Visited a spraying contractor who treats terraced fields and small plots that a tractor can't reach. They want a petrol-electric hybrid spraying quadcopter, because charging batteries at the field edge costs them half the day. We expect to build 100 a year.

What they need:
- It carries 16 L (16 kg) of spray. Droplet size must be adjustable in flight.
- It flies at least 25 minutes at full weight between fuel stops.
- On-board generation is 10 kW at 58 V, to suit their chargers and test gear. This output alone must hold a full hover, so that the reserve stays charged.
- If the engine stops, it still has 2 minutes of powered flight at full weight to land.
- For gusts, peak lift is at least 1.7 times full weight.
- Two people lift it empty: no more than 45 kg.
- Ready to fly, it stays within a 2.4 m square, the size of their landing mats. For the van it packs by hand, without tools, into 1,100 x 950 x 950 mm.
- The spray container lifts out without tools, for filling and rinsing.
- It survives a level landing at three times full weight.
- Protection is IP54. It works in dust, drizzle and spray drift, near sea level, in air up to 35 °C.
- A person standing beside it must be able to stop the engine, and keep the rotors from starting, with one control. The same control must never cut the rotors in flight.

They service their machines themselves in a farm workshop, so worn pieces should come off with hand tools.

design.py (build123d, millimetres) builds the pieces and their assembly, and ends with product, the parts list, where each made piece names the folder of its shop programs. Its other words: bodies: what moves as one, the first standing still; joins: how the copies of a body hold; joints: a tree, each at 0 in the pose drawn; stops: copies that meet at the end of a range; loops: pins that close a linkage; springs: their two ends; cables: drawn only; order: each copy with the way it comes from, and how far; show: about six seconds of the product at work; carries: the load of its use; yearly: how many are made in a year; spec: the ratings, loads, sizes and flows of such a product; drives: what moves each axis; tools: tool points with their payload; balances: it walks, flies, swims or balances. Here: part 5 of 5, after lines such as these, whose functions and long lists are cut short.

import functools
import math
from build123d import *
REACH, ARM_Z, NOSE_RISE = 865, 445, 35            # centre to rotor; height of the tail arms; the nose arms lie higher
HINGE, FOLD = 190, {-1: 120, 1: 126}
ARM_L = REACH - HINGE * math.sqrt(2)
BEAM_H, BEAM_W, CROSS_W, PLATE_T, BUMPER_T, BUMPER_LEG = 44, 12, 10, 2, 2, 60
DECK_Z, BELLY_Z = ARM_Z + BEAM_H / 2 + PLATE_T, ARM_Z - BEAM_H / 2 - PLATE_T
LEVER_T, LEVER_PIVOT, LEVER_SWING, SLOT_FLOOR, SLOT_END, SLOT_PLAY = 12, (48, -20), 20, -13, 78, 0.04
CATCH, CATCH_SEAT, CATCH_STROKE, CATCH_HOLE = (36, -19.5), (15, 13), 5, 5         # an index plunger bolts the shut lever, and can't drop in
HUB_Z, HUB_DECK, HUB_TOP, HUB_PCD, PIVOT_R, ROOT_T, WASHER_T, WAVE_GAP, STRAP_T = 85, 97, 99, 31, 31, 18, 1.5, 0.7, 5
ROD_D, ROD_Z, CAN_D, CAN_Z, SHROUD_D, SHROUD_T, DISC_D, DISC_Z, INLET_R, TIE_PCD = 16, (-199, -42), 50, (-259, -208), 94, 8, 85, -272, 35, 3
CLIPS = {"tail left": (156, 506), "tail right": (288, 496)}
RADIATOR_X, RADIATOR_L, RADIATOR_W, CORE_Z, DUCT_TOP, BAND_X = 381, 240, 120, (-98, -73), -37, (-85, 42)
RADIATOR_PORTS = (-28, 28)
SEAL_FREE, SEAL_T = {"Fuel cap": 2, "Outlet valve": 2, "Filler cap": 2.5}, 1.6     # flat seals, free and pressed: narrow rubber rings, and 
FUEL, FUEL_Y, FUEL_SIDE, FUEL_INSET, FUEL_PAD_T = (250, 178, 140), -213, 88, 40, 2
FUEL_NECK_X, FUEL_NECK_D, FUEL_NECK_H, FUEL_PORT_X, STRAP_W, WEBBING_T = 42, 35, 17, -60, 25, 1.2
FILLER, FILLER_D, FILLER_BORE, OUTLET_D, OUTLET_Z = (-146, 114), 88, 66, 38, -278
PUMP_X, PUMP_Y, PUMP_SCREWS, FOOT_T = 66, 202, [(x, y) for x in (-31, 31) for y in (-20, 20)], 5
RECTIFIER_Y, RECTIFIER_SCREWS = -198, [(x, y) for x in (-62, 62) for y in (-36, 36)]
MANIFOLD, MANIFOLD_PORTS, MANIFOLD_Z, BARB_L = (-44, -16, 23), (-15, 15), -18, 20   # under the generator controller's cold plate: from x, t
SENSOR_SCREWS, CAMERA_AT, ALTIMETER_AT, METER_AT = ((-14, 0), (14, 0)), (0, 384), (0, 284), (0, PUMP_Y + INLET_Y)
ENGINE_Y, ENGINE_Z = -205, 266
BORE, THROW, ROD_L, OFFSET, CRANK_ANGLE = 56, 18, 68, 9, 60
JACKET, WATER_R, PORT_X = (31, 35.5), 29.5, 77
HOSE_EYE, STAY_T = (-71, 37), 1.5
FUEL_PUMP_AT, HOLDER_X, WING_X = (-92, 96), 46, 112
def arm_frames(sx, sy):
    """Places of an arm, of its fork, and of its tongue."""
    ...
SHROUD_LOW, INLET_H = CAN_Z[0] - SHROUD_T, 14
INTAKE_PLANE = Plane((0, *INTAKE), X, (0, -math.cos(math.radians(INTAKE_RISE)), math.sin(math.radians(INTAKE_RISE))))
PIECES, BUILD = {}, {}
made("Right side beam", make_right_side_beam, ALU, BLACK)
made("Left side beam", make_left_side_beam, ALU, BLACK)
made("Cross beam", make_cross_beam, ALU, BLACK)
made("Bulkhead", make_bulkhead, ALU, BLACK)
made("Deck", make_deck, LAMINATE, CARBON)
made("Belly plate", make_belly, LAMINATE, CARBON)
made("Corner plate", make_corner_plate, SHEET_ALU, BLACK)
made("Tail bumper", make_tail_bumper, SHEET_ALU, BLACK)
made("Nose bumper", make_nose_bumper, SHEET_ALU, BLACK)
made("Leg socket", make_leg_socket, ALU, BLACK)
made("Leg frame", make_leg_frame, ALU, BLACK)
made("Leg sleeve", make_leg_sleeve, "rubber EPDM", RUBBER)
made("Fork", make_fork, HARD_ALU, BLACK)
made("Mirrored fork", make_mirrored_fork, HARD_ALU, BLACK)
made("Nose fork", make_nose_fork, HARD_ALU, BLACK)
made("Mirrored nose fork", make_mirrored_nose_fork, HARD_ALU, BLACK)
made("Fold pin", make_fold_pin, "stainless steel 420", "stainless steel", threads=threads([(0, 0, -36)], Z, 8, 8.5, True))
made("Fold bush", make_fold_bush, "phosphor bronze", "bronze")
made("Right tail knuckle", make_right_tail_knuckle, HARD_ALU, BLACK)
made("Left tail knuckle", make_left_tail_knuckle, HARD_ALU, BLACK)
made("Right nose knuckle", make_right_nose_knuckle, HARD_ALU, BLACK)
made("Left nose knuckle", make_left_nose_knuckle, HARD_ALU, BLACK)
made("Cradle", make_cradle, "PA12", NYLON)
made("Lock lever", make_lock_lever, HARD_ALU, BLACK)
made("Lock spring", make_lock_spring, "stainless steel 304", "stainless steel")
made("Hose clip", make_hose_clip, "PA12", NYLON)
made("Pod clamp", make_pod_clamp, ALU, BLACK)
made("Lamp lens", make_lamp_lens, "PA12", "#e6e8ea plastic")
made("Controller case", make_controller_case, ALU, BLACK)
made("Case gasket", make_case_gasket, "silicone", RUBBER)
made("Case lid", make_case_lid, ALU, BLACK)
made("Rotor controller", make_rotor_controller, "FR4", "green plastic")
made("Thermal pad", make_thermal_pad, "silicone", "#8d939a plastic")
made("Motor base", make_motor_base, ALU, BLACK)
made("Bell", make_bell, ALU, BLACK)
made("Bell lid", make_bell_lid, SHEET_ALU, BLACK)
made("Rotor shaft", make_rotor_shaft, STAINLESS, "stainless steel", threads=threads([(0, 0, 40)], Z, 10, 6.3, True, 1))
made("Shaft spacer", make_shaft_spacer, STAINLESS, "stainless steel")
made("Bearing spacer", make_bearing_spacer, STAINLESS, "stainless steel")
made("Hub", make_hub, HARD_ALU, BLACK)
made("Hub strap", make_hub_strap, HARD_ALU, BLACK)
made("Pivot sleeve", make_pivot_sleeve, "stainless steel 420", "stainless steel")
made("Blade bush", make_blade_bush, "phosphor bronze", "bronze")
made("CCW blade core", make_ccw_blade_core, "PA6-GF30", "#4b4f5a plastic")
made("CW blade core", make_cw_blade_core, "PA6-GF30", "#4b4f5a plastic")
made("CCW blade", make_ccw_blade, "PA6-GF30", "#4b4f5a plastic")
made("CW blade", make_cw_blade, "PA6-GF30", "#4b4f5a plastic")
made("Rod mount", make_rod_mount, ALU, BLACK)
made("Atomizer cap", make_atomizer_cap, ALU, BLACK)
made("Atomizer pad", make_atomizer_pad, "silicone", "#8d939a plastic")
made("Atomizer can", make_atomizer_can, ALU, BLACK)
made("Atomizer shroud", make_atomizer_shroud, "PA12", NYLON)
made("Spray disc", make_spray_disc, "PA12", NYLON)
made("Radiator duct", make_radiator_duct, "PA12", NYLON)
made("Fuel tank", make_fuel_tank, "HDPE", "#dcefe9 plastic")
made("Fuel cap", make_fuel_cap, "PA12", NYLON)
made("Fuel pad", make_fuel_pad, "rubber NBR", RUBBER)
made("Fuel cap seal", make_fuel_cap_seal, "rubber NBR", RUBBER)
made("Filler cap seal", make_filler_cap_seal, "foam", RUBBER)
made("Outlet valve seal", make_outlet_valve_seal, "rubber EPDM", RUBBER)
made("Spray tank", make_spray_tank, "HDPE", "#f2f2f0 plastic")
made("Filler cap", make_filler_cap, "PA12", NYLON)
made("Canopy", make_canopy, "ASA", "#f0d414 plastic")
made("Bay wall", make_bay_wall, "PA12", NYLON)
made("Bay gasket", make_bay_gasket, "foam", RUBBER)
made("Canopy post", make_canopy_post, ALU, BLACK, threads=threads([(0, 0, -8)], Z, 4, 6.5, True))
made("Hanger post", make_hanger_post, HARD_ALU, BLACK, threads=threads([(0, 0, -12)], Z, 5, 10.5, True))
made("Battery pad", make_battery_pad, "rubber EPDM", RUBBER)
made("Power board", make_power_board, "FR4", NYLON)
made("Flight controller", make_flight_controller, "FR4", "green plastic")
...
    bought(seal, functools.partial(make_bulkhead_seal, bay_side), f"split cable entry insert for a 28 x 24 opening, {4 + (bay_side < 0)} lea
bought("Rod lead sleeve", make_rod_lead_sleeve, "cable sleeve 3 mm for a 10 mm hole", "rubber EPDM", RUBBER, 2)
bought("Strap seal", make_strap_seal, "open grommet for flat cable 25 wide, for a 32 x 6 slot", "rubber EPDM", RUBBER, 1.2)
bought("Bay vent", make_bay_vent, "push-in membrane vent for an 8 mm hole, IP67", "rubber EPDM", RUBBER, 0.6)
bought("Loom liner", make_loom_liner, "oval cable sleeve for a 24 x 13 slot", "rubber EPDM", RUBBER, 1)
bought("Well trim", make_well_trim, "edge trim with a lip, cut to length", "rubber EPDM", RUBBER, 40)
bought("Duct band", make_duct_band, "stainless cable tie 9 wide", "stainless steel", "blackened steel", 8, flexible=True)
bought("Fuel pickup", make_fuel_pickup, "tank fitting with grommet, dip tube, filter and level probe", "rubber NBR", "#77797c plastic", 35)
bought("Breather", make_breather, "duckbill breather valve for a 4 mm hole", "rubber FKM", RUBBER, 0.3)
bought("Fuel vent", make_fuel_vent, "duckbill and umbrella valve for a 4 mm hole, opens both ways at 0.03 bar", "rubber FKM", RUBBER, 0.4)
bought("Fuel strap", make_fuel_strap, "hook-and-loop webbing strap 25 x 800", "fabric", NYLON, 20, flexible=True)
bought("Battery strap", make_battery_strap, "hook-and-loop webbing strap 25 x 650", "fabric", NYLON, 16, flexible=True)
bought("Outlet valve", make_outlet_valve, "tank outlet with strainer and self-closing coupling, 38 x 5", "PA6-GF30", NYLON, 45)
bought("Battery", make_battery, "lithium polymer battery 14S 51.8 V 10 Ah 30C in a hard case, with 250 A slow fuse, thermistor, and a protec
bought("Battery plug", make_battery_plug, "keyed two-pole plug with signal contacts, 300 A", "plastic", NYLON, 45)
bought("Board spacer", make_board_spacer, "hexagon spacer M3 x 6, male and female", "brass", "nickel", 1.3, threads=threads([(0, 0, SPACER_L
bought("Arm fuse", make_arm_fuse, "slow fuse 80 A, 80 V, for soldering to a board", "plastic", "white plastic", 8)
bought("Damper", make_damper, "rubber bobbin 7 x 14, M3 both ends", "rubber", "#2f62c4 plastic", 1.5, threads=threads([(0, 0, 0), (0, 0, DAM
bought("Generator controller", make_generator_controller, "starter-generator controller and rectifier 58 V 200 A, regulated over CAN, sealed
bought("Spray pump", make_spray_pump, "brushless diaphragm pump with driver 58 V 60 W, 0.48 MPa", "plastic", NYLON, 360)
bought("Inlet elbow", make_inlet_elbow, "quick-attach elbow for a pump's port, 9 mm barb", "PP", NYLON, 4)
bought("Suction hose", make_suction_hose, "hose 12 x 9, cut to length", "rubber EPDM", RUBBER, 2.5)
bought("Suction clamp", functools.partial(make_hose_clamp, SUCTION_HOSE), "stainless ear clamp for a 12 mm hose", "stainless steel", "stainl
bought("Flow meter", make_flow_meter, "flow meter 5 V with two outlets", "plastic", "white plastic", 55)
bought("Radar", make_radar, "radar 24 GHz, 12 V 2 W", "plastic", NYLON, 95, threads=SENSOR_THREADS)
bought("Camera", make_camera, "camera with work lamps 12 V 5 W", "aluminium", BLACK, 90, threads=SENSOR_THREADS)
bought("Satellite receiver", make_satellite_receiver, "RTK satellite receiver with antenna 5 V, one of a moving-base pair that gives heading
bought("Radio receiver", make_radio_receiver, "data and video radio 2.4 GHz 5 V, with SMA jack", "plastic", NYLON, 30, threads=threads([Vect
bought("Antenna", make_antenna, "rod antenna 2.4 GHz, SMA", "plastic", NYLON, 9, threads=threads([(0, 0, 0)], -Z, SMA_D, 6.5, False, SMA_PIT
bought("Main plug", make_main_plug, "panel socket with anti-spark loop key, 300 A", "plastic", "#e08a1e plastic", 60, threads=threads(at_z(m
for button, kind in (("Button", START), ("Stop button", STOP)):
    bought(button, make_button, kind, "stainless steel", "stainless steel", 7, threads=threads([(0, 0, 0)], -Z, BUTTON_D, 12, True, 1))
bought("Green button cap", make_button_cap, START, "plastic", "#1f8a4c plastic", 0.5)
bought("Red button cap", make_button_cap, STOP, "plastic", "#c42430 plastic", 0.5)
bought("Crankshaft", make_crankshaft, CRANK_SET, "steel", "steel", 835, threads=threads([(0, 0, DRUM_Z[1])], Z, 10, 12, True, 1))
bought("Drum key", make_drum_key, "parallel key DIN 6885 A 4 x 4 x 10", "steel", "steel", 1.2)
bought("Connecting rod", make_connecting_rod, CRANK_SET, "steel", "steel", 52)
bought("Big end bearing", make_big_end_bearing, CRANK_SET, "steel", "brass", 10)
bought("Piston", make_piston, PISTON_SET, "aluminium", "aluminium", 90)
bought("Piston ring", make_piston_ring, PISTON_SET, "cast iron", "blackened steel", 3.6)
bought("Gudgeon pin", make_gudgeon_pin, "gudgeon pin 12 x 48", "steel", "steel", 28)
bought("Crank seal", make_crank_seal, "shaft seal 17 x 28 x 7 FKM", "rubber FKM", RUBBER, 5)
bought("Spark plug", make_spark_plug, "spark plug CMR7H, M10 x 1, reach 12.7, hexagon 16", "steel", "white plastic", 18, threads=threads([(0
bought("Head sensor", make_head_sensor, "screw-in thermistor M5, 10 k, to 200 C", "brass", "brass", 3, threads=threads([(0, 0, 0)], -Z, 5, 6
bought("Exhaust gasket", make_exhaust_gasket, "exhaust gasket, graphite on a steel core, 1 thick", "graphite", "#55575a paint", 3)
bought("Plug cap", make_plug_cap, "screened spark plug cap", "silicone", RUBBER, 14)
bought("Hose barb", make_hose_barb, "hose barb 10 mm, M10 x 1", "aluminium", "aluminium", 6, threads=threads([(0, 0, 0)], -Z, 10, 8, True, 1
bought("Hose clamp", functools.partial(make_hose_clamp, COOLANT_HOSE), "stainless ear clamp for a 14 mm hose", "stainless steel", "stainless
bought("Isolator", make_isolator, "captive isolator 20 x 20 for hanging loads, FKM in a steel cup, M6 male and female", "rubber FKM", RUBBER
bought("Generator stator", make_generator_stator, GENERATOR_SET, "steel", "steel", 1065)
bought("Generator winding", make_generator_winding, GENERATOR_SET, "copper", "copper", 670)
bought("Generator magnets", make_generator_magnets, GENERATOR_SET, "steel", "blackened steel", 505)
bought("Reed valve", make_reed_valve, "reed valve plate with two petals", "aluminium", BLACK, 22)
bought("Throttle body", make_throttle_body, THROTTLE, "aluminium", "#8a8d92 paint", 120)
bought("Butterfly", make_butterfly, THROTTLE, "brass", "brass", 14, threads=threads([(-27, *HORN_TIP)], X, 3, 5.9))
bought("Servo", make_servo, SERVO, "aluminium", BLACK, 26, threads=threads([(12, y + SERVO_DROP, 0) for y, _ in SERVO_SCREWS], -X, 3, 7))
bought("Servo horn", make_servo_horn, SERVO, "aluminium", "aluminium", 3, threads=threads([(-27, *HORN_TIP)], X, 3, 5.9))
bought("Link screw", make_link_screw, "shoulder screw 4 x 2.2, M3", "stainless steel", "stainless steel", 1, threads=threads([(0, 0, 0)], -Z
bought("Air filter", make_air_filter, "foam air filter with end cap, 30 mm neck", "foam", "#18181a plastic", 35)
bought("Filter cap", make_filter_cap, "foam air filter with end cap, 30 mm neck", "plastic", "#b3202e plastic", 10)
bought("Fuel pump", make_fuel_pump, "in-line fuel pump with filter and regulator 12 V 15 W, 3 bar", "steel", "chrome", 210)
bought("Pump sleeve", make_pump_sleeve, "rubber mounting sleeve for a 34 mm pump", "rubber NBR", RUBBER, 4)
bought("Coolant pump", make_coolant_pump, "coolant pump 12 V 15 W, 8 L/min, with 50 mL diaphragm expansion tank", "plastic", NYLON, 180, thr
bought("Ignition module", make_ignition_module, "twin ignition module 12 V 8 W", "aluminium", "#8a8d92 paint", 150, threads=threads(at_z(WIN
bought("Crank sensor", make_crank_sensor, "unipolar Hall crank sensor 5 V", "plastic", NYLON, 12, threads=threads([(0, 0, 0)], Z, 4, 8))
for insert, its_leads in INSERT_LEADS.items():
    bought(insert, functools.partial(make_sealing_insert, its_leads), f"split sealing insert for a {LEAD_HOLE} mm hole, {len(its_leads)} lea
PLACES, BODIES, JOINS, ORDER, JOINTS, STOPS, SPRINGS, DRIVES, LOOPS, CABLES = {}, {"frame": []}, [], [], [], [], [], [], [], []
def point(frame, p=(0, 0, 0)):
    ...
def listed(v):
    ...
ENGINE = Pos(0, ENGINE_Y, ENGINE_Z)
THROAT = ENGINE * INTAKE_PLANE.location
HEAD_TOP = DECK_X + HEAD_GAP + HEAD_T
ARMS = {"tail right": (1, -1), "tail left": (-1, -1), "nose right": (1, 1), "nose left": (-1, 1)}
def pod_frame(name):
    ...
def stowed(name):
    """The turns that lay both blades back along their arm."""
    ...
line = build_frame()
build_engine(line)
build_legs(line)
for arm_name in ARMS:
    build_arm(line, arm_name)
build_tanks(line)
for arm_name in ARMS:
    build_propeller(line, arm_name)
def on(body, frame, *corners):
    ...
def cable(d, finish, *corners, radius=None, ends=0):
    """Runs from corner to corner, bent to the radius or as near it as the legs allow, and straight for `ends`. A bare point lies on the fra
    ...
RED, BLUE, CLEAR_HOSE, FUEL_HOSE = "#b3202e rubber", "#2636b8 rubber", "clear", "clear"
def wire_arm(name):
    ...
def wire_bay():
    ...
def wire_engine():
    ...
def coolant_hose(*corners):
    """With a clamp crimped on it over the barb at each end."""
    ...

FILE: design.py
def plumb():
    # Fuel: feed and return between tank and pump, then under pressure to the injector
    # The pressure hose is PTFE in a steel braid, with crimped ends, and its stay keeps it 25 off the silencers; the other fuel and spray hoses are pushed over barbs and wired, or lie in push-in fittings
    x, y, z = FUEL_PORT_X, FUEL_Y, DECK_Z + FUEL_PAD_T + FUEL[2]
    py, pz = ENGINE_Y + FUEL_PUMP_AT[0], ENGINE_Z + FUEL_PUMP_AT[1]
    cable(5, FUEL_HOSE, (x, y - 10, z + 12), (x, y - 42, z + 12), (-5, -310, 568), (34, -317, 498), (66, -319, 455), (102, -312, pz), (58, py, pz), radius=30)
    cable(5, FUEL_HOSE, (x, y - 10, z + 22), (x, y - 42, z + 22), (3, -311, 570), (50, -319, 495), (76, -322, 460), (112, -312, pz + 8), (58, py, pz + 8), radius=30)
    cable(6, "#77797c plastic", (-58, py, pz), (-104, py - 8, pz), (-100, -334, 296), *on("frame", THROAT, (-26, *HOSE_EYE), (42, *HOSE_EYE), (50, 8, 78), (18, 42, 72), (4, 42, 46), (0, 24, 36), (0, 21, 20.5)), radius=24)
    # Coolant: pump, right radiator, left radiator, generator controller, left head, right head, pump
    ports = {}
    for name in ("nose left", "nose right"):
        sx, low = ARMS[name][0], NOSE_RISE + CORE_Z[0] + 11
        for y in RADIATOR_PORTS:
            ports[sx, y * sx < 0] = on(f"{name} arm", arm_frames(sx, 1)[0], (RADIATOR_X - RADIATOR_L / 2 - 8, y, low), (190, y, low), (90, y, low - 26))
    barb, right, left = HEAD_TOP + 6, ENGINE_Z + OFFSET, ENGINE_Z - OFFSET
    upper, lower = ({sx: point(arm_frames(sx, 1)[1], (0, 0, z)) for sx in (-1, 1)} for z in (-70, -92))     # under the fold pins, so that folding doesn't pull them
    coolant_hose(*ports[1, True], upper[1], (178, 40, 398), (204, -100, 385), (200, -214, 345), (134, -214, 345))
    coolant_hose(*ports[1, False], lower[1], (115, 161, 345), (-115, 161, 345), lower[-1], *ports[-1, False][::-1])
    plate_out, plate_in = (Vector(MANIFOLD[0] - 4, RECTIFIER_Y + y, BELLY_Z + PLATE_T + MANIFOLD_Z) for y in MANIFOLD_PORTS)
    coolant_hose(*ports[-1, True], upper[-1], (-165, 40, 398), (-158, plate_in.Y, plate_in.Z), plate_in)
    coolant_hose(plate_out, (-188, plate_out.Y, plate_out.Z), (-188, ENGINE_Y, left + WATER_R), (-barb, ENGINE_Y, left + WATER_R))
    coolant_hose((-barb, ENGINE_Y, left - WATER_R), (-188, ENGINE_Y, left - WATER_R), (-188, -138, 192), (-40, -152, 222), (120, -152, 222), (256, -120, 196), (256, ENGINE_Y, right - WATER_R - 12),
                 (190, ENGINE_Y, right - WATER_R), (barb, ENGINE_Y, right - WATER_R))
    coolant_hose((barb, ENGINE_Y, right + WATER_R), (196, ENGINE_Y, right + WATER_R), (208, -112, 312), (WING_X, -112, 345), (WING_X, -168, 345))
    # Spray: tank, flow meter, pumps, atomizers
    mx, my, outlet = *METER_AT, DECK_Z + OUTLET_Z - SEAL_T - 16
    cable(12, CLEAR_HOSE, (0, 24, outlet), (mx, my, outlet), (mx, my, BELLY_Z - 68), radius=70)
    for name in CLIPS:
        (sx, sy), body = ARMS[name], f"{name} arm"
        eye, inlet = CLIPS[name][0], ARM_L - INLET_R
        along = [(60, 26 * sx, -58), (eye - 30, 0, -33), (eye + 30, 0, -33)] + ([(inlet, 0, -33)] if sx > 0 else [(300, 0, -25), (inlet, 0, -25)])
        cable(8, CLEAR_HOSE, (sx * PUMP_X, PUMP_Y - 24, BELLY_Z - 63), (sx * PUMP_X, PUMP_Y - 24, 318), (sx * 136, 150, 318), (sx * 136, 40, 400 if sx > 0 else 360), (sx * 140, -135, 400 if sx > 0 else 350),
              *on(body, arm_frames(sx, sy)[0], *along, (inlet, 0, CAN_Z[0] + 16)), radius=60 if sx > 0 else 130)


for arm_name in ARMS:
    wire_arm(arm_name)
wire_bay()
wire_engine()
plumb()

def copies(piece):
    shape = BUILD[piece]()
    return [place * shape for place in PLACES[piece]]


if __name__ == "__main__":
    assembly = Compound(children=[
        *copies("Right side beam"),  # Right side beam
        *copies("Left side beam"),  # Left side beam
        *copies("Cross beam"),  # Cross beam
        *copies("Bulkhead"),  # Bulkhead
        *copies("Deck"),  # Deck
        *copies("Belly plate"),  # Belly plate
        *copies("Corner plate"),  # Corner plate
        *copies("Tail bumper"),  # Tail bumper
        *copies("Nose bumper"),  # Nose bumper
        *copies("Leg socket"),  # Leg socket
        *copies("Leg frame"),  # Leg frame
        *copies("Leg sleeve"),  # Leg sleeve
        *copies("Fork"),  # Fork
        *copies("Mirrored fork"),  # Mirrored fork
        *copies("Nose fork"),  # Nose fork
        *copies("Mirrored nose fork"),  # Mirrored nose fork
        *copies("Fold pin"),  # Fold pin
        *copies("Fold bush"),  # Fold bush
        *copies("Right tail knuckle"),  # Right tail knuckle
        *copies("Left tail knuckle"),  # Left tail knuckle
        *copies("Right nose knuckle"),  # Right nose knuckle
        *copies("Left nose knuckle"),  # Left nose knuckle
        *copies("Cradle"),  # Cradle
        *copies("Lock lever"),  # Lock lever
        *copies("Lock spring"),  # Lock spring
        *copies("Hose clip"),  # Hose clip
        *copies("Pod clamp"),  # Pod clamp
        *copies("Lamp lens"),  # Lamp lens
        *copies("Controller case"),  # Controller case
        *copies("Case gasket"),  # Case gasket
        *copies("Case lid"),  # Case lid
        *copies("Rotor controller"),  # Rotor controller
        *copies("Thermal pad"),  # Thermal pad
        *copies("Motor base"),  # Motor base
        *copies("Bell"),  # Bell
        *copies("Bell lid"),  # Bell lid
        *copies("Rotor shaft"),  # Rotor shaft
        *copies("Shaft spacer"),  # Shaft spacer
        *copies("Bearing spacer"),  # Bearing spacer
        *copies("Hub"),  # Hub
        *copies("Hub strap"),  # Hub strap
        *copies("Pivot sleeve"),  # Pivot sleeve
        *copies("Blade bush"),  # Blade bush
        *copies("CCW blade core"),  # CCW blade core
        *copies("CW blade core"),  # CW blade core
        *copies("CCW blade"),  # CCW blade
        *copies("CW blade"),  # CW blade
        *copies("Rod mount"),  # Rod mount
        *copies("Atomizer cap"),  # Atomizer cap
        *copies("Atomizer pad"),  # Atomizer pad
        *copies("Atomizer can"),  # Atomizer can
        *copies("Atomizer shroud"),  # Atomizer shroud
        *copies("Spray disc"),  # Spray disc
        *copies("Radiator duct"),  # Radiator duct
        *copies("Fuel tank"),  # Fuel tank
        *copies("Fuel cap"),  # Fuel cap
        *copies("Fuel pad"),  # Fuel pad
        *copies("Fuel cap seal"),  # Fuel cap seal
        *copies("Filler cap seal"),  # Filler cap seal
        *copies("Outlet valve seal"),  # Outlet valve seal
        *copies("Spray tank"),  # Spray tank
        *copies("Filler cap"),  # Filler cap
        *copies("Canopy"),  # Canopy
        *copies("Bay wall"),  # Bay wall
        *copies("Bay gasket"),  # Bay gasket
        *copies("Canopy post"),  # Canopy post
        *copies("Hanger post"),  # Hanger post
        *copies("Battery pad"),  # Battery pad
        *copies("Power board"),  # Power board
        *copies("Flight controller"),  # Flight controller
        *copies("Engine controller"),  # Engine controller
        *copies("Crankcase half"),  # Crankcase half
        *copies("Cylinder"),  # Cylinder
        *copies("Cylinder liner"),  # Cylinder liner
        *copies("Head gasket"),  # Head gasket
        *copies("Cylinder head"),  # Cylinder head
        *copies("Engine plate"),  # Engine plate
        *copies("Lead clamp"),  # Lead clamp
        *copies("Stator carrier"),  # Stator carrier
        *copies("Generator drum"),  # Generator drum
        *copies("Right silencer"),  # Right silencer
        *copies("Left silencer"),  # Left silencer
        *copies("Exhaust flange"),  # Exhaust flange
        *copies("Silencer end"),  # Silencer end
        *copies("Silencer sleeve"),  # Silencer sleeve
        *copies("Exhaust pipe"),  # Exhaust pipe
        *copies("Intake"),  # Intake
        *copies("Throttle link"),  # Throttle link
        *copies("Hose stay"),  # Hose stay
        *copies("Pump holder"),  # Pump holder
        *copies("Engine box"),  # Engine box
        *copies("Engine box gasket"),  # Engine box gasket
        *copies("Engine box lid"),  # Engine box lid
        *copies("Box spacer"),  # Box spacer
        *copies("Tail arm tube"),  # Tail arm tube
        *copies("Nose arm tube"),  # Nose arm tube
        *copies("Drop rod"),  # Drop rod
        *copies("Catch body"),  # Catch body
        *copies("Catch pin"),  # Catch pin
        *copies("Blade washer"),  # Blade washer
        *copies("Rotor stator"),  # Rotor stator
        *copies("Rotor winding"),  # Rotor winding
        *copies("Rotor magnets"),  # Rotor magnets
        *copies("Phase plug"),  # Phase plug
        *copies("Phase socket"),  # Phase socket
        *copies("Bus socket"),  # Bus socket
        *copies("Arm lamp"),  # Arm lamp
        *copies("Atomizer motor"),  # Atomizer motor
        *copies("Atomizer spindle"),  # Atomizer spindle
        *copies("Push-in fitting"),  # Push-in fitting
        *copies("Radiator"),  # Radiator
        *copies("Cable way liner"),  # Cable way liner
        *copies("Left bulkhead seal"),  # Left bulkhead seal
        *copies("Right bulkhead seal"),  # Right bulkhead seal
        *copies("Rod lead sleeve"),  # Rod lead sleeve
        *copies("Strap seal"),  # Strap seal
        *copies("Bay vent"),  # Bay vent
        *copies("Loom liner"),  # Loom liner
        *copies("Well trim"),  # Well trim
        *copies("Duct band"),  # Duct band
        *copies("Fuel pickup"),  # Fuel pickup
        *copies("Breather"),  # Breather
        *copies("Fuel vent"),  # Fuel vent
        *copies("Fuel strap"),  # Fuel strap
        *copies("Battery strap"),  # Battery strap
        *copies("Outlet valve"),  # Outlet valve
        *copies("Battery"),  # Battery
        *copies("Battery plug"),  # Battery plug
        *copies("Board spacer"),  # Board spacer
        *copies("Arm fuse"),  # Arm fuse
        *copies("Damper"),  # Damper
        *copies("Generator controller"),  # Generator controller
        *copies("Spray pump"),  # Spray pump
        *copies("Inlet elbow"),  # Inlet elbow
        *copies("Suction hose"),  # Suction hose
        *copies("Suction clamp"),  # Suction clamp
        *copies("Flow meter"),  # Flow meter
        *copies("Radar"),  # Radar
        *copies("Camera"),  # Camera
        *copies("Satellite receiver"),  # Satellite receiver
        *copies("Radio receiver"),  # Radio receiver
        *copies("Antenna"),  # Antenna
        *copies("Main plug"),  # Main plug
        *copies("Button"),  # Button
        *copies("Stop button"),  # Stop button
        *copies("Green button cap"),  # Green button cap
        *copies("Red button cap"),  # Red button cap
        *copies("Crankshaft"),  # Crankshaft
        *copies("Drum key"),  # Drum key
        *copies("Connecting rod"),  # Connecting rod
        *copies("Big end bearing"),  # Big end bearing
        *copies("Piston"),  # Piston
        *copies("Piston ring"),  # Piston ring
        *copies("Gudgeon pin"),  # Gudgeon pin
        *copies("Crank seal"),  # Crank seal
        *copies("Spark plug"),  # Spark plug
        *copies("Head sensor"),  # Head sensor
        *copies("Exhaust gasket"),  # Exhaust gasket
        *copies("Plug cap"),  # Plug cap
        *copies("Hose barb"),  # Hose barb
        *copies("Hose clamp"),  # Hose clamp
        *copies("Isolator"),  # Isolator
        *copies("Generator stator"),  # Generator stator
        *copies("Generator winding"),  # Generator winding
        *copies("Generator magnets"),  # Generator magnets
        *copies("Reed valve"),  # Reed valve
        *copies("Throttle body"),  # Throttle body
        *copies("Butterfly"),  # Butterfly
        *copies("Servo"),  # Servo
        *copies("Servo horn"),  # Servo horn
        *copies("Link screw"),  # Link screw
        *copies("Air filter"),  # Air filter
        *copies("Filter cap"),  # Filter cap
        *copies("Fuel pump"),  # Fuel pump
        *copies("Pump sleeve"),  # Pump sleeve
        *copies("Coolant pump"),  # Coolant pump
        *copies("Ignition module"),  # Ignition module
        *copies("Crank sensor"),  # Crank sensor
        *copies("Left sealing insert"),  # Left sealing insert
        *copies("Right sealing insert"),  # Right sealing insert
        *copies("Pump lead insert"),  # Pump lead insert
        *copies("Camera lead insert"),  # Camera lead insert
        *copies("Grommet 16"),  # Grommet 16
        *copies("Grommet 24"),  # Grommet 24
        *copies("Clinch nut M4"),  # Clinch nut M4
        *copies("Clinch nut M3"),  # Clinch nut M3
        *copies("Grommet 26"),  # Grommet 26
        *copies("Dowel 6x16"),  # Dowel 6x16
        *copies("Thin nut M12"),  # Thin nut M12
        *copies("Button screw M3x8"),  # Button screw M3x8
        *copies("Button screw M4x20"),  # Button screw M4x20
        *copies("Button screw M4x10"),  # Button screw M4x10
        *copies("Button screw M5x10"),  # Button screw M5x10
        *copies("Button screw M3x6"),  # Button screw M3x6
        *copies("Lock nut M3"),  # Lock nut M3
        *copies("Button screw M3x10"),  # Button screw M3x10
        *copies("Button screw M4x12"),  # Button screw M4x12
        *copies("Cap screw M4x14"),  # Cap screw M4x14
        *copies("Bearing 6003 outer ring"),  # Bearing 6003 outer ring
        *copies("Bearing 6003 inner ring"),  # Bearing 6003 inner ring
        *copies("Dowel 4x12"),  # Dowel 4x12
        *copies("Cap screw M5x55"),  # Cap screw M5x55
        *copies("Head O-ring"),  # Head O-ring
        *copies("Cap screw M5x95"),  # Cap screw M5x95
        *copies("Dowel 4x16"),  # Dowel 4x16
        *copies("Tapping screw 3.9x16"),  # Tapping screw 3.9x16
        *copies("Cap screw M5x20"),  # Cap screw M5x20
        *copies("Cap screw M3x16"),  # Cap screw M3x16
        *copies("Trigger magnet"),  # Trigger magnet
        *copies("Washer M10"),  # Washer M10
        *copies("Nut M10x1"),  # Nut M10x1
        *copies("Grommet 9"),  # Grommet 9
        *copies("Cap screw M4x12"),  # Cap screw M4x12
        *copies("Button screw M6x12"),  # Button screw M6x12
        *copies("Cap screw M5x16"),  # Cap screw M5x16
        *copies("Cap screw M5x35"),  # Cap screw M5x35
        *copies("Cap screw M3x40"),  # Cap screw M3x40
        *copies("Button screw M5x40"),  # Button screw M5x40
        *copies("Lock nut M5"),  # Lock nut M5
        *copies("Cap screw M6x16"),  # Cap screw M6x16
        *copies("Dowel 4x28"),  # Dowel 4x28
        *copies("Cap screw M4x55"),  # Cap screw M4x55
        *copies("Lock nut M4"),  # Lock nut M4
        *copies("Button screw M4x8"),  # Button screw M4x8
        *copies("Grommet 17"),  # Grommet 17
        *copies("Cap screw M4x20"),  # Cap screw M4x20
        *copies("Cap screw M3x10"),  # Cap screw M3x10
        *copies("Cap screw M3x60"),  # Cap screw M3x60
        *copies("Cap screw M4x10"),  # Cap screw M4x10
        *copies("Bearing 6001 outer ring"),  # Bearing 6001 outer ring
        *copies("Bearing 6001 inner ring"),  # Bearing 6001 inner ring
        *copies("Thin nut M10"),  # Thin nut M10
        *copies("Cap screw M3x20"),  # Cap screw M3x20
        *copies("Lock nut M8"),  # Lock nut M8
        *copies("Cap screw M4x50"),  # Cap screw M4x50
        *copies("Wave washer"),  # Wave washer
        *copies("Button screw M8x40"),  # Button screw M8x40
    ])

ROTORS, ATOMIZERS = [f"{name} rotor" for name in ARMS], [f"{name} atomizer" for name in CLIPS]
STOWED = {j: a for name in ARMS for j, a in stowed(name).items()}
TAIL_POD = pod_frame("tail right")
FLOWS = [
    {"of": "water", "bar": 0.05, "in": [0, 0, DECK_Z + OUTLET_Z + 60], "out": [0, 35, DECK_Z + OUTLET_Z - SEAL_T - 16], "bore": 5},
    {"of": "water", "bar": 1, "in": listed(point(TAIL_POD, (-INLET_R, 0, CAN_Z[0] + INLET_H + 8))), "out": listed(point(TAIL_POD, (-12, 0, SHROUD_LOW + 1))), "bore": 3},
    {"of": "air", "bar": 0.05, "in": listed(point(ENGINE * INTAKE_PLANE.location, (0, 0, 44))), "out": listed(point(ENGINE * INTAKE_PLANE.location, (0, 0, 2))), "open": {"throttle": 60}, "bore": 6},
]

THRUST = [{"on": f"Hub-{k + 1}", "newtons": 286, "way": [0, 0, 1], "at": listed(point(pod_frame(name), (0, 0, HUB_DECK)))} for k, name in enumerate(ARMS)]      # at 11 N m

product = {
    "name": "Hybrid crop-spraying quadcopter, 16 L",
    "yearly": 100,
    "pieces": PIECES,
    "bodies": BODIES,
    "joins": JOINS,
    "joints": JOINTS,
    "stops": STOPS,
    "loops": LOOPS,
    "springs": SPRINGS,
    "drives": DRIVES,
    "tools": [{"on": "Spray tank-1", "at": [0, 0, DECK_Z - 80], "payload_kg": 16}],
    "balances": True,
    # Rails
    #   58 V bus, 172 A: generator, by three leads of 16 mm2 to its controller and two of 25 mm2 to the power board; a hover with full tanks takes 150 to 169 A of it. The battery joins it through the main plug,
    #   by 25 mm2, for peaks and for landing without the engine: it gives up to 300 A for seconds, behind its 250 A slow fuse. It takes 20 A at most, and tells the generator's controller its state over CAN.
    #   12 V 1 A and 5 V 1 A: converters on the power board. 12 V 5 A and 5 V 1 A: converters on the engine controller. 12 V 1 A: converter on each rotor controller. All bear 75 V or more.
    # Loads
    #   Rotor motor, 4 x 36 to 41 A from the bus, 55 to 60 A in the phases; 100 A for seconds, where the shunts of its controller limit it. Arm loom (2 x 6 mm2, CAN, throttle pulse, halt) from an XT90 plug, behind its own 80 A slow fuse on the power board,
    #   to the bus socket; three tails of 6 mm2 from the phase plug. No brake or encoder.
    #   Arm lamp, 4 x 0.1 A at 12 V, and atomizer, 2 x 1 A at 58 V with its own driver: a socket and a lead each on the rotor controller.
    #   Spray pump, 2 x 1 A at 58 V with its own driver; radars and camera, 12 V; flow meter, 5 V: a socket and a lead each on the power board. The camera's video goes to the radio.
    #   Flight controller, 5 V: lead from the power board; the radio and the left satellite receiver plug into it, and the right receiver into the left.
    #   Engine controller, 58 V 1.5 A: engine loom. Fuel pump, coolant pump and injector on its switches; ignition, throttle servo, crank sensor, head and air thermistors, level probe and starter on its sockets.
    #   The red button latches, and opens two poles. One cuts the 12 V of ignition, injector and fuel pump. The other holds the halt line high, so that a broken wire means stop; the engine controller reads both.
    #   The power board buffers the line for each arm by itself. On the ground a low line shuts the rotors' gate drivers, the atomizers, spray pumps and starter without software. In flight each rotor controller
    #   holds its own drivers on, and only reports the low line, on which the craft lands. The green buttons start the engine. The main plug then parts the battery from the bus.
    "cables": CABLES,
    "order": ORDER,
    "carries": [{"on": ["Spray tank-1"], "newtons": 160}, {"on": ["Fuel tank-1"], "newtons": 37}],
    "show": [
        {"move": {"crank": 720, "throttle": 60}, "seconds": 1},
        {"move": {"crank": 3600, **{j: 1440 for j in ROTORS}, **{j: 3600 for j in ATOMIZERS}}, "seconds": 3, "steady": True},
        {"move": {"throttle": 0, **{j: 1440 + STOWED[j] for j in ROTORS}, **{f"{name} catch": CATCH_STROKE for name in ARMS}}, "seconds": 0.8},
        {"move": {**{j: a for j, a in STOWED.items() if j not in ROTORS}, **{f"{name} lock": LEVER_SWING for name in ARMS}}, "seconds": 0.7},
        {"move": {"nose left fold": FOLD[1], "nose right fold": FOLD[1]}, "seconds": 1},
        {"move": {"tail left fold": FOLD[-1], "tail right fold": FOLD[-1]}, "seconds": 1},
        {"move": {f"{name} lock": 0 for name in ARMS}, "seconds": 0.3},
        {"move": {f"{name} catch": 0 for name in ARMS}, "seconds": 0.2},
    ],
    "spec": {"grams": 36000, "volts": 58, "watts": 10000, "ip": 54, "flows": FLOWS, "loads": THRUST},
}
